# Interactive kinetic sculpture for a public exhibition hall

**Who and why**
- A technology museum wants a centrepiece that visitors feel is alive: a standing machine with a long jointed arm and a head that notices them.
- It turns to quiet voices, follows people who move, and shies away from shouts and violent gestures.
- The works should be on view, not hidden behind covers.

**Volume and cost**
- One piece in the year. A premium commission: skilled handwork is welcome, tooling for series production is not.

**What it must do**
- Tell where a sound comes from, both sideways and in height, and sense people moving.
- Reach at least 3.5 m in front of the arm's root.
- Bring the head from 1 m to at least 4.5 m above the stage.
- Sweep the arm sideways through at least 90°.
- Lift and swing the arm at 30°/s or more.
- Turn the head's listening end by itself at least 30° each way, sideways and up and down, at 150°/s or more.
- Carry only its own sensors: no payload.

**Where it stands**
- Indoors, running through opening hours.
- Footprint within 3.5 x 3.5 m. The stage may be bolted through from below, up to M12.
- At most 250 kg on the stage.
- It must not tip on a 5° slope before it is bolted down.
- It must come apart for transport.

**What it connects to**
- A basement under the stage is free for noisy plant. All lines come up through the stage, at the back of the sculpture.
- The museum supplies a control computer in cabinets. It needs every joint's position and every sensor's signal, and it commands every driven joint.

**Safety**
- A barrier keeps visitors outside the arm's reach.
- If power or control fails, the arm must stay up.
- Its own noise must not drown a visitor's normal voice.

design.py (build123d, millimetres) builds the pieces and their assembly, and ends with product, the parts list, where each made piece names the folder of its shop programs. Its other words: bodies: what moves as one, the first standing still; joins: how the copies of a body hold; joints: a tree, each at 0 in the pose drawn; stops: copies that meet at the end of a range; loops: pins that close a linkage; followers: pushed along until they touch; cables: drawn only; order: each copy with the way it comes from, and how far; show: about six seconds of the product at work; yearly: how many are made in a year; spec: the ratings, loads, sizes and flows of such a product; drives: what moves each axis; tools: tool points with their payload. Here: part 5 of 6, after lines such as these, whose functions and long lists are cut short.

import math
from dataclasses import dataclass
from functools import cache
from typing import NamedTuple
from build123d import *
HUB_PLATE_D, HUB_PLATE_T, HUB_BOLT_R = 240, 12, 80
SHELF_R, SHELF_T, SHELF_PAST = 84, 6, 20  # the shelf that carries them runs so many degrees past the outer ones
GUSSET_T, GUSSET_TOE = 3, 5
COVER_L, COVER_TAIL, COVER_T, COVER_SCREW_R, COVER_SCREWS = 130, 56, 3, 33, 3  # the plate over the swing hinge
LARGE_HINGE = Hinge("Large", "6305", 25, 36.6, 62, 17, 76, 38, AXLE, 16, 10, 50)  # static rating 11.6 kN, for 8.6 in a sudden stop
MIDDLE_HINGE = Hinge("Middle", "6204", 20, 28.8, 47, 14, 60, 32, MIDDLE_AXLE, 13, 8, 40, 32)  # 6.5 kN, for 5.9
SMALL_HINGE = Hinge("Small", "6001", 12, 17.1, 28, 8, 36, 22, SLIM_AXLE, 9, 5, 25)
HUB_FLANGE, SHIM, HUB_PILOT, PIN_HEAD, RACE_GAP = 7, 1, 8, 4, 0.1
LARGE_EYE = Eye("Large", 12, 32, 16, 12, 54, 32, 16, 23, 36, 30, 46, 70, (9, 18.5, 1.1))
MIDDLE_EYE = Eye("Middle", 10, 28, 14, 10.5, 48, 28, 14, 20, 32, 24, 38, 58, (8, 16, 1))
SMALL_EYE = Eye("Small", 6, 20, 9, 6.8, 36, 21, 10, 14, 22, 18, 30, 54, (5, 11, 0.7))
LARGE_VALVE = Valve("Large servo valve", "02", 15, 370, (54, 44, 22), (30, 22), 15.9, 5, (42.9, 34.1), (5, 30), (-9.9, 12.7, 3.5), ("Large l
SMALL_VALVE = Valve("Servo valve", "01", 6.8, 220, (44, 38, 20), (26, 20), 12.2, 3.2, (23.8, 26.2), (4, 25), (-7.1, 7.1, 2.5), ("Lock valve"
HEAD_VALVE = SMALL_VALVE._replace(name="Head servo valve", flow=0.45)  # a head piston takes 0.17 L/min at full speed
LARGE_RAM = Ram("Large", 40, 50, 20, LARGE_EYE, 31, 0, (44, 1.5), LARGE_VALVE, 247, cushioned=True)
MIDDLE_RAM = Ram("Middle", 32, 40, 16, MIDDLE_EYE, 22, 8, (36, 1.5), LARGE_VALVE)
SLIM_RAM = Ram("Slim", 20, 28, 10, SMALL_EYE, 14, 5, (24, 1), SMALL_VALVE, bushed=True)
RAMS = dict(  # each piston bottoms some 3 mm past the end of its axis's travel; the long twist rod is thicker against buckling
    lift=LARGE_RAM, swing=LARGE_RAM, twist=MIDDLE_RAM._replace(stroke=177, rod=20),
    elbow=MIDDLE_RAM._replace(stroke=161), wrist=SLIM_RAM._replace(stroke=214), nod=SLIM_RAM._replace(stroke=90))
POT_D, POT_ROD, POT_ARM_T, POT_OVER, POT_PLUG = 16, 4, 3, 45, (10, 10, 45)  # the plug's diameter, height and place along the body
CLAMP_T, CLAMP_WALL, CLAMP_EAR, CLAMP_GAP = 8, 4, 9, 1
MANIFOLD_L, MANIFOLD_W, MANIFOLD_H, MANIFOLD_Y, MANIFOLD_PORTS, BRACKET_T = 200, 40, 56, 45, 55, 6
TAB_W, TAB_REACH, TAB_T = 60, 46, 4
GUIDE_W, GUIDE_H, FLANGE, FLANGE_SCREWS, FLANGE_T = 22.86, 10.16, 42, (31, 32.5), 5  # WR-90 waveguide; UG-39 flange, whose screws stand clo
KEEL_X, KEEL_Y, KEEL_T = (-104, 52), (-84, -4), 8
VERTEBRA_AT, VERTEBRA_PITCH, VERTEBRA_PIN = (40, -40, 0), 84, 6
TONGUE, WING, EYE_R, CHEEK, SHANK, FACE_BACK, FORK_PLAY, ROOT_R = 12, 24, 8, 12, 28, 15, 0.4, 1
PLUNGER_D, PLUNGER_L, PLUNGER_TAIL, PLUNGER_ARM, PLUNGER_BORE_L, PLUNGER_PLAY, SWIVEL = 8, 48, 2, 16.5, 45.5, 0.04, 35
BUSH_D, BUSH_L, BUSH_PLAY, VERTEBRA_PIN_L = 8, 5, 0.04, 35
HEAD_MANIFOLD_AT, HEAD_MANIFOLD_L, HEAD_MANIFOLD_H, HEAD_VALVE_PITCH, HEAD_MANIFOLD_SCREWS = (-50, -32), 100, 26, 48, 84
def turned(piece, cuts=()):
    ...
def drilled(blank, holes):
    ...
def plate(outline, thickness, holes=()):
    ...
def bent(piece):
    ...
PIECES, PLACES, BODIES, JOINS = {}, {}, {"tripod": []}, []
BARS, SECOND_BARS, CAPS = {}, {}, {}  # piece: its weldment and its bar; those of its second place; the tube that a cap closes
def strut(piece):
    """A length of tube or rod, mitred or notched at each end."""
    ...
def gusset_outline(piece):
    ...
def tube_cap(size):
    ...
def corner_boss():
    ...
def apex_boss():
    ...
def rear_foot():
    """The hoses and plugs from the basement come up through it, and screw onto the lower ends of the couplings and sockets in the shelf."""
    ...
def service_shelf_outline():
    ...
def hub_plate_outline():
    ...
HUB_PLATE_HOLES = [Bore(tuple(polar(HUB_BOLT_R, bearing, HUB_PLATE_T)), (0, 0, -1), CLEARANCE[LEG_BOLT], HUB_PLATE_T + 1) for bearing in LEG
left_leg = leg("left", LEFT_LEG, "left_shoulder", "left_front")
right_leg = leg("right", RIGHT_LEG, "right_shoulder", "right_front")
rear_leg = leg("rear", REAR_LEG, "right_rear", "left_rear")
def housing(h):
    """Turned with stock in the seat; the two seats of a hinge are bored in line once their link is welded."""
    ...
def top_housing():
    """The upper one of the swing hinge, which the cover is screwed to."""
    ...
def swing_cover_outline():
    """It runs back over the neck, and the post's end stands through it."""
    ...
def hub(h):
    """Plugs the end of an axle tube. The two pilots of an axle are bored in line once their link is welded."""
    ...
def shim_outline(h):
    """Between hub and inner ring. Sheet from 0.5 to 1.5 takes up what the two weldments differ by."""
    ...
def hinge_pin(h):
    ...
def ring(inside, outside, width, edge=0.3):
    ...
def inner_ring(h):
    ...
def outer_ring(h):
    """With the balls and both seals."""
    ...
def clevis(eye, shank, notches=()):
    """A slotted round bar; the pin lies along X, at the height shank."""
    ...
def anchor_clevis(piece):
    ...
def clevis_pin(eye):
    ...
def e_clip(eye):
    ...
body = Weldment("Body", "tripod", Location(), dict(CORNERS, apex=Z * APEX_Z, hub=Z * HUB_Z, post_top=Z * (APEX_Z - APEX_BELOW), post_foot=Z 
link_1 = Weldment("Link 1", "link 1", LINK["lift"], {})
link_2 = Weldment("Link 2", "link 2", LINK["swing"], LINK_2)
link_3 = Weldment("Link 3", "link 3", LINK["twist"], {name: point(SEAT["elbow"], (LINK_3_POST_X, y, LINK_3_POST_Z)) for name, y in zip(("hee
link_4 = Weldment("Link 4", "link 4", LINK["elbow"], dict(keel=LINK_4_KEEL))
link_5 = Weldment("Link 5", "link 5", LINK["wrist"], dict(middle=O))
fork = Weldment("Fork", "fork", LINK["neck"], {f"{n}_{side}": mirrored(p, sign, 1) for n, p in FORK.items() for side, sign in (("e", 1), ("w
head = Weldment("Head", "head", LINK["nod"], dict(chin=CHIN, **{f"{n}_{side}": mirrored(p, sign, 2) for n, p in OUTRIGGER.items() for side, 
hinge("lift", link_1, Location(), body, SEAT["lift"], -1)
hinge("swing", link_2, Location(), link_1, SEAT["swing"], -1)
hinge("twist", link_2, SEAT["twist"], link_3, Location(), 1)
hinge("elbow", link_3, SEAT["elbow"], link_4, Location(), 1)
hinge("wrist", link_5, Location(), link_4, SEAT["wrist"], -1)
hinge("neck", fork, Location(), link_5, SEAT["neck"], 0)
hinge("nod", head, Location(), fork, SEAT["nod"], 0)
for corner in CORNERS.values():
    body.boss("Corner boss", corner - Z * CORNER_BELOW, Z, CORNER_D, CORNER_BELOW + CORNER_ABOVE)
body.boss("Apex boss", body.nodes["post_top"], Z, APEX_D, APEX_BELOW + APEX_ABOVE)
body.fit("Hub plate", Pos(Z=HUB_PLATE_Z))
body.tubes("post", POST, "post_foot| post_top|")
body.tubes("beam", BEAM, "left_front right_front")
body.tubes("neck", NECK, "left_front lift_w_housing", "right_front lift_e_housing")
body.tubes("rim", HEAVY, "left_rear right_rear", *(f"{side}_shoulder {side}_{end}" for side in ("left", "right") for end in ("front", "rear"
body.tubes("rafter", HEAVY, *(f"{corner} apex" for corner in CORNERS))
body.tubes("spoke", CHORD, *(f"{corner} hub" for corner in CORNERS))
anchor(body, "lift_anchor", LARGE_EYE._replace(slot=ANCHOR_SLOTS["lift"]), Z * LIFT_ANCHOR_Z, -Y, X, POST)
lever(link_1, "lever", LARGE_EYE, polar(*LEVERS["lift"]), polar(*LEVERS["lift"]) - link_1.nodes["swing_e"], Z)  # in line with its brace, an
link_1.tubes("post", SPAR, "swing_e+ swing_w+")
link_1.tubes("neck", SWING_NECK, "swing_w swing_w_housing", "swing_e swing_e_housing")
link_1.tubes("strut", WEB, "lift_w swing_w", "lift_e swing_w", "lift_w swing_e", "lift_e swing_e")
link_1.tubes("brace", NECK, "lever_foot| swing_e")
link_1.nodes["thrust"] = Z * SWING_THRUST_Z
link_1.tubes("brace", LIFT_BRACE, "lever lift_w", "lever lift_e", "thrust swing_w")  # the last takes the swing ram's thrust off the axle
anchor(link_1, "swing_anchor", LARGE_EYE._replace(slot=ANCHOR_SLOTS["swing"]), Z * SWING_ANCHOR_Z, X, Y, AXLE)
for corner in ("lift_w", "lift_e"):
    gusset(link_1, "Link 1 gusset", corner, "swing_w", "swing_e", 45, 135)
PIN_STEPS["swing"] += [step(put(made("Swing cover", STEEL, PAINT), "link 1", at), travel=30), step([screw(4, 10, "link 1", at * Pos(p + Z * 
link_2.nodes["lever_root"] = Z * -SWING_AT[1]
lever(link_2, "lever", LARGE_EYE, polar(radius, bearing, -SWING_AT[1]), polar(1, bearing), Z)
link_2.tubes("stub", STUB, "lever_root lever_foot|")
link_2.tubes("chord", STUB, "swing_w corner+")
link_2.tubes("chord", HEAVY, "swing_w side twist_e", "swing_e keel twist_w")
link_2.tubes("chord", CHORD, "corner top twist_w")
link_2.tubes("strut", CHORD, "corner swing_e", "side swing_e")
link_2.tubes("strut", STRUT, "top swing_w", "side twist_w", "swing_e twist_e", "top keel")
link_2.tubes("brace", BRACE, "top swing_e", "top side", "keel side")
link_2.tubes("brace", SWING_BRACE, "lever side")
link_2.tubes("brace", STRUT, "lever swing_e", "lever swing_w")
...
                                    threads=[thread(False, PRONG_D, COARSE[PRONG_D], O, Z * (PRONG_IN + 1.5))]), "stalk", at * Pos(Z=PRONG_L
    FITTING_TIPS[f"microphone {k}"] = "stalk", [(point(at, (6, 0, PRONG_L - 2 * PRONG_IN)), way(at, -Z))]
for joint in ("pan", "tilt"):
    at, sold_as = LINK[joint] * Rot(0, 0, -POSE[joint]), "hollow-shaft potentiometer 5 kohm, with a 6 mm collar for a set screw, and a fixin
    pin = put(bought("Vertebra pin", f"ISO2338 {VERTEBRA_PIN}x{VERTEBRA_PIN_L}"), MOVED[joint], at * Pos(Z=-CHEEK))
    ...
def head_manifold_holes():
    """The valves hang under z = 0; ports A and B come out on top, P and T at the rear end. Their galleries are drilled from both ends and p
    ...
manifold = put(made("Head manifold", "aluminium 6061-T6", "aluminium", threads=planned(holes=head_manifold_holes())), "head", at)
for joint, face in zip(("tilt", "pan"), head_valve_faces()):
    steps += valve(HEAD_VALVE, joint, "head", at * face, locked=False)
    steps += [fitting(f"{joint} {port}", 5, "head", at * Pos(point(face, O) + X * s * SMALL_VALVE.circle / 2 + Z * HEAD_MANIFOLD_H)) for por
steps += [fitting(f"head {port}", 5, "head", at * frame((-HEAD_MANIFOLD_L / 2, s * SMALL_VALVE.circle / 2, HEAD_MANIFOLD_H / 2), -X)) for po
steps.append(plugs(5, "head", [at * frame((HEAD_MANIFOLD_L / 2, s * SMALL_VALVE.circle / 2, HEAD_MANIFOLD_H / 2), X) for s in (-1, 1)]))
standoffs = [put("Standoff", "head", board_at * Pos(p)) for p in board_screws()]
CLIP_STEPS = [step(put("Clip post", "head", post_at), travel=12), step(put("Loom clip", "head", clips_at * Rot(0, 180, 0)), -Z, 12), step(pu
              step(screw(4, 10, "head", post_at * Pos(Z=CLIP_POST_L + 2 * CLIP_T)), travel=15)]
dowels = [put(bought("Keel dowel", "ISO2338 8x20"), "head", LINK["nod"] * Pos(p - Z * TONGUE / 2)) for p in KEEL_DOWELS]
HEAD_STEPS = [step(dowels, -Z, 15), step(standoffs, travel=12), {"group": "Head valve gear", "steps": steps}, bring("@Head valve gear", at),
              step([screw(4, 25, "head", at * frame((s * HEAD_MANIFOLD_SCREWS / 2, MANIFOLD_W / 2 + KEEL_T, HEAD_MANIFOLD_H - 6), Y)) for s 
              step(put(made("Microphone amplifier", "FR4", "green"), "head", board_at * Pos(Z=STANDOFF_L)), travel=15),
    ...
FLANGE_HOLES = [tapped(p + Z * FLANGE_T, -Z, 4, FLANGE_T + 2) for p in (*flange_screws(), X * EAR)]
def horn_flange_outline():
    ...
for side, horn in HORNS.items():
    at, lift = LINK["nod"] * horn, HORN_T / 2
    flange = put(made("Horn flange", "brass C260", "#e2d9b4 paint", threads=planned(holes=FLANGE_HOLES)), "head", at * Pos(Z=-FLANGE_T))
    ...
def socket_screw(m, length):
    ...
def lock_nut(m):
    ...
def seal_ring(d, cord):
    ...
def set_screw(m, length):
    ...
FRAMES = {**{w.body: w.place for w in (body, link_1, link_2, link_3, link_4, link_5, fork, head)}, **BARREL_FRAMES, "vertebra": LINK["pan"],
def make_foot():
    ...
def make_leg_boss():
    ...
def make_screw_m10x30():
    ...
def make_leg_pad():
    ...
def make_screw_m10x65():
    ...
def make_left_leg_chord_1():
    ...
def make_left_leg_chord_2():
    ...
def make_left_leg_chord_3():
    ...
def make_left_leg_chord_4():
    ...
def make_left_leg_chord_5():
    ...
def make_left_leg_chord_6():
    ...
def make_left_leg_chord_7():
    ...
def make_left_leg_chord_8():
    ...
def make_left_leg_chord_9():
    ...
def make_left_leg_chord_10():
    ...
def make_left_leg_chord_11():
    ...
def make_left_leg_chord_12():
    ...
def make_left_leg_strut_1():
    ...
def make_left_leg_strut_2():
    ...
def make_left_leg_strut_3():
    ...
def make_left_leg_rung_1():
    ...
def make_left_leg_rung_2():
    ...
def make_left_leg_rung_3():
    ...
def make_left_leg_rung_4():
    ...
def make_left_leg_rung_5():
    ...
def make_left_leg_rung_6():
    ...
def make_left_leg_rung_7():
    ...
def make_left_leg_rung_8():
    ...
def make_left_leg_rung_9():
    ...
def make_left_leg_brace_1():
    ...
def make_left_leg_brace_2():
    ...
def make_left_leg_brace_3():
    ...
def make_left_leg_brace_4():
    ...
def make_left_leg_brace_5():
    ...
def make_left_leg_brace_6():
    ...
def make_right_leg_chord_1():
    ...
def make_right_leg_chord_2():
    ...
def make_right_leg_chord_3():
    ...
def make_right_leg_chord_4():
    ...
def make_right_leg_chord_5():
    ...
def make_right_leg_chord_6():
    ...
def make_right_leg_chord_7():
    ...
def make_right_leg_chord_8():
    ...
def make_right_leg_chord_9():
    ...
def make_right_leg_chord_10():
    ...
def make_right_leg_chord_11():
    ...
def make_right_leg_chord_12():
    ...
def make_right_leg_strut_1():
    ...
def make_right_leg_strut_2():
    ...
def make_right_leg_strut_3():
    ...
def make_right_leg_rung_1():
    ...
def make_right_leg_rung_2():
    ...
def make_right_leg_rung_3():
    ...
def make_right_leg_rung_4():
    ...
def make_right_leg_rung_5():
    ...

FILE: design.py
def make_right_leg_rung_6():
    return strut("Right leg rung 6")


def make_right_leg_rung_7():
    return strut("Right leg rung 7")


def make_right_leg_rung_8():
    return strut("Right leg rung 8")


def make_right_leg_rung_9():
    return strut("Right leg rung 9")


def make_right_leg_brace_1():
    return strut("Right leg brace 1")


def make_right_leg_brace_2():
    return strut("Right leg brace 2")


def make_right_leg_brace_3():
    return strut("Right leg brace 3")


def make_right_leg_brace_4():
    return strut("Right leg brace 4")


def make_right_leg_brace_5():
    return strut("Right leg brace 5")


def make_right_leg_brace_6():
    return strut("Right leg brace 6")


def make_rear_foot():
    return turned(rear_foot())


def make_rear_leg_chord_1():
    return strut("Rear leg chord 1")


def make_rear_leg_chord_2():
    return strut("Rear leg chord 2")


def make_rear_leg_chord_3():
    return strut("Rear leg chord 3")


def make_rear_leg_chord_4():
    return strut("Rear leg chord 4")


def make_rear_leg_chord_5():
    return strut("Rear leg chord 5")


def make_rear_leg_chord_6():
    return strut("Rear leg chord 6")


def make_rear_leg_chord_7():
    return strut("Rear leg chord 7")


def make_rear_leg_chord_8():
    return strut("Rear leg chord 8")


def make_rear_leg_chord_9():
    return strut("Rear leg chord 9")


def make_rear_leg_strut_1():
    return strut("Rear leg strut 1")


def make_rear_leg_strut_2():
    return strut("Rear leg strut 2")


def make_rear_leg_strut_3():
    return strut("Rear leg strut 3")


def make_rear_leg_rung_1():
    return strut("Rear leg rung 1")


def make_rear_leg_rung_2():
    return strut("Rear leg rung 2")


def make_rear_leg_rung_3():
    return strut("Rear leg rung 3")


def make_rear_leg_rung_4():
    return strut("Rear leg rung 4")


def make_rear_leg_rung_5():
    return strut("Rear leg rung 5")


def make_rear_leg_rung_6():
    return strut("Rear leg rung 6")


def make_rear_leg_brace_1():
    return strut("Rear leg brace 1")


def make_rear_leg_brace_2():
    return strut("Rear leg brace 2")


def make_rear_leg_brace_3():
    return strut("Rear leg brace 3")


def make_service_shelf():
    return plate(service_shelf_outline(), SHELF_T)


@cache
def make_large_hub():
    return turned(hub(LARGE_HINGE))


@cache
def make_large_housing():
    return turned(housing(LARGE_HINGE))


@cache
def make_bearing_6305_outer_ring():
    return outer_ring(LARGE_HINGE)


@cache
def make_bearing_6305_inner_ring():
    return inner_ring(LARGE_HINGE)

@cache
def make_large_shim():
    return plate(shim_outline(LARGE_HINGE), SHIM)


@cache
def make_large_hinge_pin():
    return turned(hinge_pin(LARGE_HINGE))


@cache
def make_screw_m10x50():
    return socket_screw(10, 50)


def make_link_1_axle_1():
    return strut("Link 1 axle 1")


def make_top_housing():
    return turned(top_housing())


def make_link_2_axle_1():
    return strut("Link 2 axle 1")


@cache
def make_middle_hub():
    return turned(hub(MIDDLE_HINGE))


@cache
def make_middle_housing():
    return turned(housing(MIDDLE_HINGE))


@cache
def make_bearing_6204_outer_ring():
    return outer_ring(MIDDLE_HINGE)


@cache
def make_bearing_6204_inner_ring():
    return inner_ring(MIDDLE_HINGE)


@cache
def make_middle_shim():
    return plate(shim_outline(MIDDLE_HINGE), SHIM)


@cache
def make_middle_hinge_pin():
    return turned(hinge_pin(MIDDLE_HINGE))


@cache
def make_screw_m8x40():
    return socket_screw(8, 40)


def make_link_2_axle_2():
    return strut("Link 2 axle 2")


def make_link_3_axle_1():
    return strut("Link 3 axle 1")


@cache
def make_small_hub():
    return turned(hub(SMALL_HINGE))


@cache
def make_small_housing():
    return turned(housing(SMALL_HINGE))


@cache
def make_bearing_6001_outer_ring():
    return outer_ring(SMALL_HINGE)


@cache
def make_bearing_6001_inner_ring():
    return inner_ring(SMALL_HINGE)


@cache
def make_small_shim():
    return plate(shim_outline(SMALL_HINGE), SHIM)


@cache
def make_small_hinge_pin():
    return turned(hinge_pin(SMALL_HINGE))


@cache
def make_screw_m5x25():
    return socket_screw(5, 25)


@cache
def make_link_5_axle_1():
    return strut("Link 5 axle 1")


def make_fork_axle_1():
    return strut("Fork axle 1")


@cache
def make_corner_boss():
    return turned(corner_boss())


def make_apex_boss():
    return turned(apex_boss())


def make_hub_plate():
    return plate(hub_plate_outline(), HUB_PLATE_T, HUB_PLATE_HOLES)


def make_body_post_1():
    return strut("Body post 1")


def make_body_beam_1():
    return strut("Body beam 1")


@cache
def make_body_neck_1():
    return strut("Body neck 1")


def make_body_rim_1():
    return strut("Body rim 1")


def make_body_rim_2():
    return strut("Body rim 2")


def make_body_rim_3():
    return strut("Body rim 3")


def make_body_rim_4():
    return strut("Body rim 4")


def make_body_rim_5():
    return strut("Body rim 5")


def make_body_rafter_1():
    return strut("Body rafter 1")


def make_body_rafter_2():
    return strut("Body rafter 2")


def make_body_rafter_3():
    return strut("Body rafter 3")


def make_body_rafter_4():
    return strut("Body rafter 4")


def make_body_rafter_5():
    return strut("Body rafter 5")


def make_body_rafter_6():
    return strut("Body rafter 6")


def make_body_spoke_1():
    return strut("Body spoke 1")


def make_body_spoke_2():
    return strut("Body spoke 2")


def make_body_spoke_3():
    return strut("Body spoke 3")


def make_body_spoke_4():
    return strut("Body spoke 4")


def make_body_spoke_5():
    return strut("Body spoke 5")


def make_body_spoke_6():
    return strut("Body spoke 6")


def make_lift_anchor():
    return anchor_clevis("Lift anchor")


@cache
def make_large_clevis():
    return clevis(LARGE_EYE, LARGE_EYE.shank)


@cache
def make_tube_cap_34():
    return turned(tube_cap(CAPS["Tube cap 34"]))


def make_link_1_post_1():
    return strut("Link 1 post 1")


@cache
def make_link_1_neck_1():
    return strut("Link 1 neck 1")


def make_link_1_strut_1():
    return strut("Link 1 strut 1")


def make_link_1_strut_2():
    return strut("Link 1 strut 2")


def make_link_1_strut_3():
    return strut("Link 1 strut 3")


def make_link_1_strut_4():
    return strut("Link 1 strut 4")


def make_link_1_brace_1():
    return strut("Link 1 brace 1")


def make_link_1_brace_2():
    return strut("Link 1 brace 2")


def make_link_1_brace_3():
    return strut("Link 1 brace 3")


@cache
def make_link_1_brace_4():
    return strut("Link 1 brace 4")


def make_swing_anchor():
    return anchor_clevis("Swing anchor")


@cache
def make_link_1_gusset():
    return plate(gusset_outline("Link 1 gusset"), GUSSET_T)


def make_swing_cover():
    return plate(swing_cover_outline(), COVER_T)


@cache
def make_screw_m4x10():
    return socket_screw(4, 10)


def make_link_2_stub_1():
    return strut("Link 2 stub 1")


def make_tube_cap_36():
    return turned(tube_cap(CAPS["Tube cap 36"]))


def make_link_2_chord_1():
    return strut("Link 2 chord 1")


def make_link_2_chord_2():
    return strut("Link 2 chord 2")


def make_link_2_chord_3():
    return strut("Link 2 chord 3")


def make_link_2_chord_4():
    return strut("Link 2 chord 4")


def make_link_2_chord_5():
    return strut("Link 2 chord 5")


def make_link_2_chord_6():
    return strut("Link 2 chord 6")


def make_link_2_chord_7():
    return strut("Link 2 chord 7")


def make_link_2_strut_1():
    return strut("Link 2 strut 1")


def make_link_2_strut_2():
    return strut("Link 2 strut 2")


def make_link_2_strut_3():
    return strut("Link 2 strut 3")


def make_link_2_strut_4():
    return strut("Link 2 strut 4")


def make_link_2_strut_5():
    return strut("Link 2 strut 5")


def make_link_2_strut_6():
    return strut("Link 2 strut 6")


def make_link_2_brace_1():
    return strut("Link 2 brace 1")


def make_link_2_brace_2():
    return strut("Link 2 brace 2")


def make_link_2_brace_3():
    return strut("Link 2 brace 3")


def make_link_2_brace_4():
    return strut("Link 2 brace 4")


def make_link_2_brace_5():
    return strut("Link 2 brace 5")


def make_link_2_brace_6():
    return strut("Link 2 brace 6")


def make_twist_anchor():
    return anchor_clevis("Twist anchor")


def make_link_2_corner_gusset():
    return plate(gusset_outline("Link 2 corner gusset"), GUSSET_T)


def make_link_2_side_gusset():
    return plate(gusset_outline("Link 2 side gusset"), GUSSET_T)


@cache
def make_middle_clevis():
    return clevis(MIDDLE_EYE, MIDDLE_EYE.shank)


@cache
def make_tube_cap_32():
    return turned(tube_cap(CAPS["Tube cap 32"]))


def make_link_3_beam_1():
    return strut("Link 3 beam 1")


def make_link_3_post_1():
    return strut("Link 3 post 1")


@cache
def make_link_3_neck_1():
    return strut("Link 3 neck 1")


def make_link_3_stub_1():
    return strut("Link 3 stub 1")


def make_link_3_strut_1():
    return strut("Link 3 strut 1")


def make_link_3_strut_2():
    return strut("Link 3 strut 2")


def make_link_3_strut_3():
    return strut("Link 3 strut 3")


def make_link_3_strut_4():
    return strut("Link 3 strut 4")


def make_link_3_strut_5():
    return strut("Link 3 strut 5")


def make_link_3_brace_1():
    return strut("Link 3 brace 1")


def make_link_3_brace_2():
    return strut("Link 3 brace 2")


def make_link_3_brace_3():
    return strut("Link 3 brace 3")


def make_link_3_brace_4():
    return strut("Link 3 brace 4")


def make_link_3_brace_5():
    return strut("Link 3 brace 5")


def make_link_3_brace_6():
    return strut("Link 3 brace 6")


def make_elbow_anchor():
    return anchor_clevis("Elbow anchor")


def make_link_4_beam_1():
    return strut("Link 4 beam 1")


@cache
def make_tube_cap_20():
    return turned(tube_cap(CAPS["Tube cap 20"]))


def make_link_4_post_1():
    return strut("Link 4 post 1")


@cache
def make_link_4_neck_3():
    return strut("Link 4 neck 3")


def make_link_4_chord_1():
    return strut("Link 4 chord 1")


def make_link_4_chord_2():
    return strut("Link 4 chord 2")


def make_link_4_chord_3():
    return strut("Link 4 chord 3")


def make_link_4_chord_4():
    return strut("Link 4 chord 4")


def make_link_4_chord_5():
    return strut("Link 4 chord 5")


def make_link_4_chord_6():
    return strut("Link 4 chord 6")


def make_link_4_brace_1():
    return strut("Link 4 brace 1")


def make_link_4_strut_1():
    return strut("Link 4 strut 1")


def make_link_4_strut_2():
    return strut("Link 4 strut 2")


@cache
def make_wrist_anchor():
    return anchor_clevis("Wrist anchor")


@cache
def make_small_clevis():
    return clevis(SMALL_EYE, SMALL_EYE.shank)


def make_link_4_bracket_1():
    return strut("Link 4 bracket 1")


def make_link_4_bracket_2():
    return strut("Link 4 bracket 2")


def make_link_4_bracket_3():
    return strut("Link 4 bracket 3")


@cache
def make_link_5_spoke_1():
    return strut("Link 5 spoke 1")


@cache
def make_link_5_strut_1():
    return strut("Link 5 strut 1")


def make_link_5_chord_1():
    return strut("Link 5 chord 1")


def make_link_5_chord_2():
    return strut("Link 5 chord 2")


def make_link_5_chord_3():
    return strut("Link 5 chord 3")


def make_link_5_chord_4():
    return strut("Link 5 chord 4")


def make_link_5_chord_5():
    return strut("Link 5 chord 5")


def make_link_5_chord_6():
    return strut("Link 5 chord 6")


def make_tube_cap_22():
    return turned(tube_cap(CAPS["Tube cap 22"]))


def make_fork_mast_1():
    return strut("Fork mast 1")


@cache
def make_tube_cap_16():
    return turned(tube_cap(CAPS["Tube cap 16"]))


@cache
def make_fork_post_1():
    return strut("Fork post 1")


def make_fork_stub_1():
    return strut("Fork stub 1")


@cache
def make_fork_arm_1():
    return strut("Fork arm 1")


@cache
def make_fork_arm_2():
    return strut("Fork arm 2")


def make_fork_bar_1():
    return strut("Fork bar 1")


@cache
def make_fork_bar_2():
    return strut("Fork bar 2")


def make_fork_stay_1():
    return strut("Fork stay 1")


def make_fork_stay_2():
    return strut("Fork stay 2")


def make_fork_stay_3():
    return strut("Fork stay 3")


def make_fork_stay_4():
    return strut("Fork stay 4")


def make_fork_stay_5():
    return strut("Fork stay 5")


def make_fork_stay_6():
    return strut("Fork stay 6")


def make_fork_prop_1():
    return strut("Fork prop 1")


@cache
def make_fork_fin():
    return plate(fork_fin_outline(), GUSSET_T)


@cache
def make_fin_rim():
    return bent(fin_rim())


def make_head_lever():
    return anchor_clevis("Head lever")


def make_chin_boss():
    return turned(chin_boss())


@cache
def make_tip_boss():
    return turned(tip_boss())


@cache
def make_tube_cap_12():
    return turned(tube_cap(CAPS["Tube cap 12"]))


@cache
def make_head_post_1():
    return strut("Head post 1")


@cache
def make_head_strut_1():
    return strut("Head strut 1")


def make_head_strut_3():
    return strut("Head strut 3")


def make_head_strut_4():
    return strut("Head strut 4")


@cache
def make_head_left_rod_1():
    return strut("Head left rod 1")


@cache
def make_head_left_rod_2():
    return strut("Head left rod 2")


@cache
def make_head_left_rod_3():
    return strut("Head left rod 3")


@cache
def make_head_left_rod_4():
    return strut("Head left rod 4")


@cache
def make_head_left_rod_5():
    return strut("Head left rod 5")


@cache
def make_head_left_rod_6():
    return strut("Head left rod 6")


def make_head_left_rod_7():
    return strut("Head left rod 7")


@cache
def make_head_left_rod_8():
    return strut("Head left rod 8")


def make_head_left_rod_9():
    return strut("Head left rod 9")


@cache
def make_head_left_rod_10():
    return strut("Head left rod 10")


@cache
def make_head_left_rod_11():
    return strut("Head left rod 11")


def make_head_left_rod_12():
    return strut("Head left rod 12")


@cache
def make_head_left_rod_13():
    return strut("Head left rod 13")


def make_head_right_rod_7():
    return strut("Head right rod 7")


def make_head_right_rod_9():
    return strut("Head right rod 9")


def make_head_right_rod_12():
    return strut("Head right rod 12")


def make_keel_plate():
    return plate(keel_outline(), KEEL_T, KEEL_HOLES)


@cache
def make_filter_tab():
    return plate(filter_tab_outline(), TAB_T)


@cache
def make_hose_fitting_m18_for_19():
    return fitting_shape(FITTINGS["Hose fitting M18 for 19"])


@cache
def make_hose_fitting_m18_for_16():
    return fitting_shape(FITTINGS["Hose fitting M18 for 16"])


@cache
def make_screw_m6x16():
    return socket_screw(6, 16)


@cache
def make_hose_fitting_m18_for_14():
    return fitting_shape(FITTINGS["Hose fitting M18 for 14"])


@cache
def make_hose_coupling():
    return fitting_shape(FITTINGS["Hose coupling"])


@cache
def make_bulkhead_nut_m22():
    return lock_nut(22)


@cache
def make_manifold_bracket():
    return plate(manifold_bracket_outline(), BRACKET_T, [BRACKET_HOLE])


def make_elbow_manifold():
    return block(MANIFOLD_L, MANIFOLD_W, MANIFOLD_H, elbow_manifold_holes())


@cache
def make_lock_valve():
    return lock_valve(SMALL_VALVE)


@cache
def make_servo_valve():
    return servo_valve(SMALL_VALVE)


@cache
def make_screw_m4x50():
    return socket_screw(4, 50)


@cache
def make_set_screw_m10x10():
    return set_screw(10, 10)


@cache
def make_hose_tee_m10_for_12_and_10():
    return fitting_shape(FITTINGS["Hose tee M10 for 12 and 10"])


@cache
def make_hose_fitting_m10_for_8():
    return fitting_shape(FITTINGS["Hose fitting M10 for 8"])


@cache
def make_hose_elbow_m10_for_12():
    return fitting_shape(FITTINGS["Hose elbow M10 for 12"])


@cache
def make_large_barrel():
    return turned(barrel(LARGE_RAM))


@cache
def make_large_port_boss():
    return turned(port_boss(LARGE_RAM))


@cache
def make_cushion_ring():
    return turned(cushion_ring(LARGE_RAM))


@cache
def make_large_valve_block():
    return end_block(LARGE_RAM)


@cache
def make_large_pipe():
    return bent(pipe(LARGE_RAM))


@cache
def make_hose_tee_m14_for_16_and_16():
    return fitting_shape(FITTINGS["Hose tee M14 for 16 and 16"])


@cache
def make_large_lock_valve():
    return lock_valve(LARGE_VALVE)


@cache
def make_large_servo_valve():
    return servo_valve(LARGE_VALVE)


@cache
def make_screw_m5x60():
    return socket_screw(5, 60)


@cache
def make_large_piston():
    return turned(piston(LARGE_RAM))


def make_lift_rod():
    return piston_rod(*RODS["Lift rod"])


@cache
def make_gland_40x20():
    return turned(gland(GLANDS["Gland 40x20"]))


@cache
def make_piston_seal_40():
    return piston_seal(40)


@cache
def make_seal_ring_38():
    return seal_ring(38, 1.8)


@cache
def make_rod_seal_20():
    return rod_seal(20)


@cache
def make_rod_wiper_20():
    return wiper(20)


@cache
def make_potentiometer_275():
    return pot_body("lift")


@cache
def make_potentiometer_rod_275():
    return round_bar(POT_ROD, pot_length("lift"))


@cache
def make_set_screw_m3x4():
    return set_screw(3, 4)


@cache
def make_large_pot_arm():
    return plate(pot_arm_outline(LARGE_RAM), POT_ARM_T, pot_arm_holes(LARGE_RAM))


@cache
def make_pot_clamp_20():
    return pot_clamp(LARGE_RAM)


@cache
def make_clamp_cap_20():
    return plate(clamp_outline(LARGE_RAM.rod), CLAMP_T, cap_holes(LARGE_RAM.rod))


@cache
def make_lock_nut_m4():
    return lock_nut(4)


@cache
def make_large_rod_end():
    return rod_end(LARGE_EYE)


@cache
def make_lock_nut_m12():
    return lock_nut(12)


@cache
def make_large_clevis_pin():
    return turned(clevis_pin(LARGE_EYE))


@cache
def make_clip_9():
    return e_clip(LARGE_EYE)


def make_swing_rod():
    return piston_rod(*RODS["Swing rod"])


def make_twist_barrel():
    return turned(barrel(RAMS["twist"]))


@cache
def make_twist_pipe():
    return bent(pipe(RAMS["twist"]))


@cache
def make_middle_port_boss():
    return turned(port_boss(MIDDLE_RAM))


@cache
def make_middle_valve_block():
    return end_block(MIDDLE_RAM)


@cache
def make_hose_tee_m14_for_16_and_14():
    return fitting_shape(FITTINGS["Hose tee M14 for 16 and 14"])


@cache
def make_middle_piston():
    return turned(piston(MIDDLE_RAM))


def make_twist_rod():
    return piston_rod(*RODS["Twist rod"])


def make_gland_32x20():
    return turned(gland(GLANDS["Gland 32x20"]))


@cache
def make_piston_seal_32():
    return piston_seal(32)


@cache
def make_seal_ring_30():
    return seal_ring(30, 1.8)


@cache
def make_potentiometer_225():
    return pot_body("twist")


@cache
def make_potentiometer_rod_225():
    return round_bar(POT_ROD, pot_length("twist"))


@cache
def make_middle_pot_arm():
    return plate(pot_arm_outline(MIDDLE_RAM), POT_ARM_T, pot_arm_holes(MIDDLE_RAM))


@cache
def make_middle_rod_end():
    return rod_end(MIDDLE_EYE)


@cache
def make_lock_nut_m10():
    return lock_nut(10)


@cache
def make_middle_clevis_pin():
    return turned(clevis_pin(MIDDLE_EYE))


@cache
def make_clip_8():
    return e_clip(MIDDLE_EYE)


def make_elbow_barrel():
    return turned(barrel(RAMS["elbow"]))


@cache
def make_elbow_pipe():
    return bent(pipe(RAMS["elbow"]))


@cache
def make_hose_tee_m14_for_14_and_12():
    return fitting_shape(FITTINGS["Hose tee M14 for 14 and 12"])


def make_elbow_rod():
    return piston_rod(*RODS["Elbow rod"])


def make_gland_32x16():
    return turned(gland(GLANDS["Gland 32x16"]))


def make_rod_seal_16():
    return rod_seal(16)


def make_rod_wiper_16():
    return wiper(16)


def make_potentiometer_200():
    return pot_body("elbow")


def make_potentiometer_rod_200():
    return round_bar(POT_ROD, pot_length("elbow"))


@cache
def make_wrist_barrel():
    return turned(barrel(RAMS["wrist"]))


@cache
def make_slim_port_boss():
    return turned(port_boss(SLIM_RAM))


@cache
def make_slim_end_block():
    return end_block(SLIM_RAM, with_valve=False)


@cache
def make_slim_piston():
    return turned(piston(SLIM_RAM))


def make_right_wrist_rod():
    return piston_rod(*RODS["Right wrist rod"])


@cache
def make_gland_20x10():
    return turned(gland(GLANDS["Gland 20x10"]))


@cache
def make_guide_bush():
    return turned(guide_bush(SLIM_RAM))


@cache
def make_piston_seal_20():
    return piston_seal(20)


@cache
def make_seal_ring_18():
    return seal_ring(18, 1.8)


@cache
def make_rod_seal_10():
    return rod_seal(10)


@cache
def make_rod_wiper_10():
    return wiper(10)


def make_lock_nut_m8():
    return lock_nut(8)


def make_adjusting_sleeve():
    return turned(sleeve())


@cache
def make_slim_pot_arm():
    return plate(pot_arm_outline(SLIM_RAM), POT_ARM_T, pot_arm_holes(SLIM_RAM))


@cache
def make_pot_clamp_10():
    return pot_clamp(SLIM_RAM)


@cache
def make_clamp_cap_10():
    return plate(clamp_outline(SLIM_RAM.rod), CLAMP_T, cap_holes(SLIM_RAM.rod))


@cache
def make_small_rod_end():
    return rod_end(SMALL_EYE)


@cache
def make_lock_nut_m6():
    return lock_nut(6)


@cache
def make_small_clevis_pin():
    return turned(clevis_pin(SMALL_EYE))


@cache
def make_clip_5():
    return e_clip(SMALL_EYE)


def make_nod_barrel():
    return turned(barrel(RAMS["nod"]))


@cache
def make_nod_pipe():
    return bent(pipe(RAMS["nod"]))


def make_slim_valve_block():
    return end_block(SLIM_RAM)


@cache
def make_hose_tee_m10_for_10_and_5():
    return fitting_shape(FITTINGS["Hose tee M10 for 10 and 5"])


def make_nod_rod():
    return piston_rod(*RODS["Nod rod"])


def make_potentiometer_100():
    return pot_body("nod")


def make_potentiometer_rod_100():
    return round_bar(POT_ROD, pot_length("nod"))


def make_left_wrist_rod():
    return piston_rod(*RODS["Left wrist rod"])


def make_tie_rod():
    return turned(tie_rod())


@cache
def make_vertebra():
    return drilled(vertebra_casting(), vertebra_holes())


@cache
def make_bronze_bush():
    return ring(VERTEBRA_PIN + BUSH_PLAY, BUSH_D, BUSH_L)


@cache
def make_miniature_piston():
    return turned(plunger())


@cache
def make_piston_liner():
    return turned(liner())


@cache
def make_seal_ring_5_5():
    return seal_ring(5.5, 1.5)


@cache
def make_hose_fitting_m5_for_5():
    return fitting_shape(FITTINGS["Hose fitting M5 for 5"])


def make_microphone_stalk():
    return drilled(stalk_casting(), stalk_holes())


@cache
def make_prong():
    return turned(prong_rod())


@cache
def make_vertebra_pin():
    return round_bar(VERTEBRA_PIN, VERTEBRA_PIN_L)


@cache
def make_screw_m3x6():
    return socket_screw(3, 6)

def make_head_manifold():
    return block(HEAD_MANIFOLD_L, MANIFOLD_W, HEAD_MANIFOLD_H, head_manifold_holes())


@cache
def make_head_servo_valve():
    return servo_valve(HEAD_VALVE)


@cache
def make_screw_m4x25():
    return socket_screw(4, 25)


@cache
def make_set_screw_m5x5():
    return set_screw(5, 5)


@cache
def make_keel_dowel():
    return round_bar(PLUNGER_D, TONGUE + KEEL_T)


def make_washer_m5():
    return ring(5.3, 10, 1, 0)


@cache
def make_horn_flange():
    return plate(horn_flange_outline(), FLANGE_T, FLANGE_HOLES)


if __name__ == "__main__":
    assembly = Compound(children=[
        *[at * make_foot() for at in PLACES["Foot"]],  # Foot
        *[at * make_leg_boss() for at in PLACES["Leg boss"]],  # Leg boss
        *[at * make_screw_m10x30() for at in PLACES["Screw M10x30"]],  # Screw M10x30
        *[at * make_leg_pad() for at in PLACES["Leg pad"]],  # Leg pad
        *[at * make_screw_m10x65() for at in PLACES["Screw M10x65"]],  # Screw M10x65
        *[at * make_left_leg_chord_1() for at in PLACES["Left leg chord 1"]],  # Left leg chord 1
        *[at * make_left_leg_chord_2() for at in PLACES["Left leg chord 2"]],  # Left leg chord 2
        *[at * make_left_leg_chord_3() for at in PLACES["Left leg chord 3"]],  # Left leg chord 3
        *[at * make_left_leg_chord_4() for at in PLACES["Left leg chord 4"]],  # Left leg chord 4
        *[at * make_left_leg_chord_5() for at in PLACES["Left leg chord 5"]],  # Left leg chord 5
        *[at * make_left_leg_chord_6() for at in PLACES["Left leg chord 6"]],  # Left leg chord 6
        *[at * make_left_leg_chord_7() for at in PLACES["Left leg chord 7"]],  # Left leg chord 7
        *[at * make_left_leg_chord_8() for at in PLACES["Left leg chord 8"]],  # Left leg chord 8
        *[at * make_left_leg_chord_9() for at in PLACES["Left leg chord 9"]],  # Left leg chord 9
        *[at * make_left_leg_chord_10() for at in PLACES["Left leg chord 10"]],  # Left leg chord 10
        *[at * make_left_leg_chord_11() for at in PLACES["Left leg chord 11"]],  # Left leg chord 11
        *[at * make_left_leg_chord_12() for at in PLACES["Left leg chord 12"]],  # Left leg chord 12
        *[at * make_left_leg_strut_1() for at in PLACES["Left leg strut 1"]],  # Left leg strut 1
        *[at * make_left_leg_strut_2() for at in PLACES["Left leg strut 2"]],  # Left leg strut 2
        *[at * make_left_leg_strut_3() for at in PLACES["Left leg strut 3"]],  # Left leg strut 3
        *[at * make_left_leg_rung_1() for at in PLACES["Left leg rung 1"]],  # Left leg rung 1
        *[at * make_left_leg_rung_2() for at in PLACES["Left leg rung 2"]],  # Left leg rung 2
        *[at * make_left_leg_rung_3() for at in PLACES["Left leg rung 3"]],  # Left leg rung 3
        *[at * make_left_leg_rung_4() for at in PLACES["Left leg rung 4"]],  # Left leg rung 4
        *[at * make_left_leg_rung_5() for at in PLACES["Left leg rung 5"]],  # Left leg rung 5
        *[at * make_left_leg_rung_6() for at in PLACES["Left leg rung 6"]],  # Left leg rung 6
        *[at * make_left_leg_rung_7() for at in PLACES["Left leg rung 7"]],  # Left leg rung 7
        *[at * make_left_leg_rung_8() for at in PLACES["Left leg rung 8"]],  # Left leg rung 8
        *[at * make_left_leg_rung_9() for at in PLACES["Left leg rung 9"]],  # Left leg rung 9
        *[at * make_left_leg_brace_1() for at in PLACES["Left leg brace 1"]],  # Left leg brace 1
        *[at * make_left_leg_brace_2() for at in PLACES["Left leg brace 2"]],  # Left leg brace 2
        *[at * make_left_leg_brace_3() for at in PLACES["Left leg brace 3"]],  # Left leg brace 3
        *[at * make_left_leg_brace_4() for at in PLACES["Left leg brace 4"]],  # Left leg brace 4
        *[at * make_left_leg_brace_5() for at in PLACES["Left leg brace 5"]],  # Left leg brace 5
        *[at * make_left_leg_brace_6() for at in PLACES["Left leg brace 6"]],  # Left leg brace 6
        *[at * make_right_leg_chord_1() for at in PLACES["Right leg chord 1"]],  # Right leg chord 1
        *[at * make_right_leg_chord_2() for at in PLACES["Right leg chord 2"]],  # Right leg chord 2
        *[at * make_right_leg_chord_3() for at in PLACES["Right leg chord 3"]],  # Right leg chord 3
        *[at * make_right_leg_chord_4() for at in PLACES["Right leg chord 4"]],  # Right leg chord 4
        *[at * make_right_leg_chord_5() for at in PLACES["Right leg chord 5"]],  # Right leg chord 5
        *[at * make_right_leg_chord_6() for at in PLACES["Right leg chord 6"]],  # Right leg chord 6
        *[at * make_right_leg_chord_7() for at in PLACES["Right leg chord 7"]],  # Right leg chord 7
        *[at * make_right_leg_chord_8() for at in PLACES["Right leg chord 8"]],  # Right leg chord 8
        *[at * make_right_leg_chord_9() for at in PLACES["Right leg chord 9"]],  # Right leg chord 9
        *[at * make_right_leg_chord_10() for at in PLACES["Right leg chord 10"]],  # Right leg chord 10
        *[at * make_right_leg_chord_11() for at in PLACES["Right leg chord 11"]],  # Right leg chord 11
        *[at * make_right_leg_chord_12() for at in PLACES["Right leg chord 12"]],  # Right leg chord 12
        *[at * make_right_leg_strut_1() for at in PLACES["Right leg strut 1"]],  # Right leg strut 1
        *[at * make_right_leg_strut_2() for at in PLACES["Right leg strut 2"]],  # Right leg strut 2
        *[at * make_right_leg_strut_3() for at in PLACES["Right leg strut 3"]],  # Right leg strut 3
        *[at * make_right_leg_rung_1() for at in PLACES["Right leg rung 1"]],  # Right leg rung 1
        *[at * make_right_leg_rung_2() for at in PLACES["Right leg rung 2"]],  # Right leg rung 2
        *[at * make_right_leg_rung_3() for at in PLACES["Right leg rung 3"]],  # Right leg rung 3
        *[at * make_right_leg_rung_4() for at in PLACES["Right leg rung 4"]],  # Right leg rung 4
        *[at * make_right_leg_rung_5() for at in PLACES["Right leg rung 5"]],  # Right leg rung 5
        *[at * make_right_leg_rung_6() for at in PLACES["Right leg rung 6"]],  # Right leg rung 6
        *[at * make_right_leg_rung_7() for at in PLACES["Right leg rung 7"]],  # Right leg rung 7
        *[at * make_right_leg_rung_8() for at in PLACES["Right leg rung 8"]],  # Right leg rung 8
        *[at * make_right_leg_rung_9() for at in PLACES["Right leg rung 9"]],  # Right leg rung 9
        *[at * make_right_leg_brace_1() for at in PLACES["Right leg brace 1"]],  # Right leg brace 1
        *[at * make_right_leg_brace_2() for at in PLACES["Right leg brace 2"]],  # Right leg brace 2
        *[at * make_right_leg_brace_3() for at in PLACES["Right leg brace 3"]],  # Right leg brace 3
        *[at * make_right_leg_brace_4() for at in PLACES["Right leg brace 4"]],  # Right leg brace 4
        *[at * make_right_leg_brace_5() for at in PLACES["Right leg brace 5"]],  # Right leg brace 5
        *[at * make_right_leg_brace_6() for at in PLACES["Right leg brace 6"]],  # Right leg brace 6
        *[at * make_rear_foot() for at in PLACES["Rear foot"]],  # Rear foot
        *[at * make_rear_leg_chord_1() for at in PLACES["Rear leg chord 1"]],  # Rear leg chord 1
        *[at * make_rear_leg_chord_2() for at in PLACES["Rear leg chord 2"]],  # Rear leg chord 2
        *[at * make_rear_leg_chord_3() for at in PLACES["Rear leg chord 3"]],  # Rear leg chord 3
        *[at * make_rear_leg_chord_4() for at in PLACES["Rear leg chord 4"]],  # Rear leg chord 4
        *[at * make_rear_leg_chord_5() for at in PLACES["Rear leg chord 5"]],  # Rear leg chord 5
        *[at * make_rear_leg_chord_6() for at in PLACES["Rear leg chord 6"]],  # Rear leg chord 6
        *[at * make_rear_leg_chord_7() for at in PLACES["Rear leg chord 7"]],  # Rear leg chord 7
        *[at * make_rear_leg_chord_8() for at in PLACES["Rear leg chord 8"]],  # Rear leg chord 8
        *[at * make_rear_leg_chord_9() for at in PLACES["Rear leg chord 9"]],  # Rear leg chord 9
        *[at * make_rear_leg_strut_1() for at in PLACES["Rear leg strut 1"]],  # Rear leg strut 1
        *[at * make_rear_leg_strut_2() for at in PLACES["Rear leg strut 2"]],  # Rear leg strut 2
        *[at * make_rear_leg_strut_3() for at in PLACES["Rear leg strut 3"]],  # Rear leg strut 3
        *[at * make_rear_leg_rung_1() for at in PLACES["Rear leg rung 1"]],  # Rear leg rung 1
        *[at * make_rear_leg_rung_2() for at in PLACES["Rear leg rung 2"]],  # Rear leg rung 2
        *[at * make_rear_leg_rung_3() for at in PLACES["Rear leg rung 3"]],  # Rear leg rung 3
        *[at * make_rear_leg_rung_4() for at in PLACES["Rear leg rung 4"]],  # Rear leg rung 4
        *[at * make_rear_leg_rung_5() for at in PLACES["Rear leg rung 5"]],  # Rear leg rung 5
        *[at * make_rear_leg_rung_6() for at in PLACES["Rear leg rung 6"]],  # Rear leg rung 6
        *[at * make_rear_leg_brace_1() for at in PLACES["Rear leg brace 1"]],  # Rear leg brace 1
        *[at * make_rear_leg_brace_2() for at in PLACES["Rear leg brace 2"]],  # Rear leg brace 2
        *[at * make_rear_leg_brace_3() for at in PLACES["Rear leg brace 3"]],  # Rear leg brace 3
        *[at * make_service_shelf() for at in PLACES["Service shelf"]],  # Service shelf
        *[at * make_large_hub() for at in PLACES["Large hub"]],  # Large hub
        *[at * make_large_housing() for at in PLACES["Large housing"]],  # Large housing
        *[at * make_bearing_6305_outer_ring() for at in PLACES["Bearing 6305 outer ring"]],  # Bearing 6305 outer ring
        *[at * make_bearing_6305_inner_ring() for at in PLACES["Bearing 6305 inner ring"]],  # Bearing 6305 inner ring
        *[at * make_large_shim() for at in PLACES["Large shim"]],  # Large shim
        *[at * make_large_hinge_pin() for at in PLACES["Large hinge pin"]],  # Large hinge pin
        *[at * make_screw_m10x50() for at in PLACES["Screw M10x50"]],  # Screw M10x50
        *[at * make_link_1_axle_1() for at in PLACES["Link 1 axle 1"]],  # Link 1 axle 1
        *[at * make_top_housing() for at in PLACES["Top housing"]],  # Top housing
        *[at * make_link_2_axle_1() for at in PLACES["Link 2 axle 1"]],  # Link 2 axle 1
        *[at * make_middle_hub() for at in PLACES["Middle hub"]],  # Middle hub
        *[at * make_middle_housing() for at in PLACES["Middle housing"]],  # Middle housing
        *[at * make_bearing_6204_outer_ring() for at in PLACES["Bearing 6204 outer ring"]],  # Bearing 6204 outer ring
        *[at * make_bearing_6204_inner_ring() for at in PLACES["Bearing 6204 inner ring"]],  # Bearing 6204 inner ring
        *[at * make_middle_shim() for at in PLACES["Middle shim"]],  # Middle shim
        *[at * make_middle_hinge_pin() for at in PLACES["Middle hinge pin"]],  # Middle hinge pin
        *[at * make_screw_m8x40() for at in PLACES["Screw M8x40"]],  # Screw M8x40
        *[at * make_link_2_axle_2() for at in PLACES["Link 2 axle 2"]],  # Link 2 axle 2
        *[at * make_link_3_axle_1() for at in PLACES["Link 3 axle 1"]],  # Link 3 axle 1
        *[at * make_small_hub() for at in PLACES["Small hub"]],  # Small hub
        *[at * make_small_housing() for at in PLACES["Small housing"]],  # Small housing
        *[at * make_bearing_6001_outer_ring() for at in PLACES["Bearing 6001 outer ring"]],  # Bearing 6001 outer ring
        *[at * make_bearing_6001_inner_ring() for at in PLACES["Bearing 6001 inner ring"]],  # Bearing 6001 inner ring
        *[at * make_small_shim() for at in PLACES["Small shim"]],  # Small shim
        *[at * make_small_hinge_pin() for at in PLACES["Small hinge pin"]],  # Small hinge pin
        *[at * make_screw_m5x25() for at in PLACES["Screw M5x25"]],  # Screw M5x25
        *[at * make_link_5_axle_1() for at in PLACES["Link 5 axle 1"]],  # Link 5 axle 1
        *[at * make_fork_axle_1() for at in PLACES["Fork axle 1"]],  # Fork axle 1
        *[at * make_corner_boss() for at in PLACES["Corner boss"]],  # Corner boss
        *[at * make_apex_boss() for at in PLACES["Apex boss"]],  # Apex boss
        *[at * make_hub_plate() for at in PLACES["Hub plate"]],  # Hub plate
        *[at * make_body_post_1() for at in PLACES["Body post 1"]],  # Body post 1
        *[at * make_body_beam_1() for at in PLACES["Body beam 1"]],  # Body beam 1
        *[at * make_body_neck_1() for at in PLACES["Body neck 1"]],  # Body neck 1
        *[at * make_body_rim_1() for at in PLACES["Body rim 1"]],  # Body rim 1
        *[at * make_body_rim_2() for at in PLACES["Body rim 2"]],  # Body rim 2
        *[at * make_body_rim_3() for at in PLACES["Body rim 3"]],  # Body rim 3
        *[at * make_body_rim_4() for at in PLACES["Body rim 4"]],  # Body rim 4
        *[at * make_body_rim_5() for at in PLACES["Body rim 5"]],  # Body rim 5
        *[at * make_body_rafter_1() for at in PLACES["Body rafter 1"]],  # Body rafter 1
        *[at * make_body_rafter_2() for at in PLACES["Body rafter 2"]],  # Body rafter 2
        *[at * make_body_rafter_3() for at in PLACES["Body rafter 3"]],  # Body rafter 3
        *[at * make_body_rafter_4() for at in PLACES["Body rafter 4"]],  # Body rafter 4
        *[at * make_body_rafter_5() for at in PLACES["Body rafter 5"]],  # Body rafter 5
        *[at * make_body_rafter_6() for at in PLACES["Body rafter 6"]],  # Body rafter 6
        *[at * make_body_spoke_1() for at in PLACES["Body spoke 1"]],  # Body spoke 1
        *[at * make_body_spoke_2() for at in PLACES["Body spoke 2"]],  # Body spoke 2
        *[at * make_body_spoke_3() for at in PLACES["Body spoke 3"]],  # Body spoke 3
        *[at * make_body_spoke_4() for at in PLACES["Body spoke 4"]],  # Body spoke 4
        *[at * make_body_spoke_5() for at in PLACES["Body spoke 5"]],  # Body spoke 5
        *[at * make_body_spoke_6() for at in PLACES["Body spoke 6"]],  # Body spoke 6
        *[at * make_lift_anchor() for at in PLACES["Lift anchor"]],  # Lift anchor
        *[at * make_large_clevis() for at in PLACES["Large clevis"]],  # Large clevis
        *[at * make_tube_cap_34() for at in PLACES["Tube cap 34"]],  # Tube cap 34
        *[at * make_link_1_post_1() for at in PLACES["Link 1 post 1"]],  # Link 1 post 1
        *[at * make_link_1_neck_1() for at in PLACES["Link 1 neck 1"]],  # Link 1 neck 1
        *[at * make_link_1_strut_1() for at in PLACES["Link 1 strut 1"]],  # Link 1 strut 1
        *[at * make_link_1_strut_2() for at in PLACES["Link 1 strut 2"]],  # Link 1 strut 2
        *[at * make_link_1_strut_3() for at in PLACES["Link 1 strut 3"]],  # Link 1 strut 3
        *[at * make_link_1_strut_4() for at in PLACES["Link 1 strut 4"]],  # Link 1 strut 4
        *[at * make_link_1_brace_1() for at in PLACES["Link 1 brace 1"]],  # Link 1 brace 1
        *[at * make_link_1_brace_2() for at in PLACES["Link 1 brace 2"]],  # Link 1 brace 2
        *[at * make_link_1_brace_3() for at in PLACES["Link 1 brace 3"]],  # Link 1 brace 3
        *[at * make_link_1_brace_4() for at in PLACES["Link 1 brace 4"]],  # Link 1 brace 4
        *[at * make_swing_anchor() for at in PLACES["Swing anchor"]],  # Swing anchor
        *[at * make_link_1_gusset() for at in PLACES["Link 1 gusset"]],  # Link 1 gusset
        *[at * make_swing_cover() for at in PLACES["Swing cover"]],  # Swing cover
        *[at * make_screw_m4x10() for at in PLACES["Screw M4x10"]],  # Screw M4x10
        *[at * make_link_2_stub_1() for at in PLACES["Link 2 stub 1"]],  # Link 2 stub 1
        *[at * make_tube_cap_36() for at in PLACES["Tube cap 36"]],  # Tube cap 36
        *[at * make_link_2_chord_1() for at in PLACES["Link 2 chord 1"]],  # Link 2 chord 1
        *[at * make_link_2_chord_2() for at in PLACES["Link 2 chord 2"]],  # Link 2 chord 2
        *[at * make_link_2_chord_3() for at in PLACES["Link 2 chord 3"]],  # Link 2 chord 3
        *[at * make_link_2_chord_4() for at in PLACES["Link 2 chord 4"]],  # Link 2 chord 4
        *[at * make_link_2_chord_5() for at in PLACES["Link 2 chord 5"]],  # Link 2 chord 5
        *[at * make_link_2_chord_6() for at in PLACES["Link 2 chord 6"]],  # Link 2 chord 6
        *[at * make_link_2_chord_7() for at in PLACES["Link 2 chord 7"]],  # Link 2 chord 7
        *[at * make_link_2_strut_1() for at in PLACES["Link 2 strut 1"]],  # Link 2 strut 1
        *[at * make_link_2_strut_2() for at in PLACES["Link 2 strut 2"]],  # Link 2 strut 2
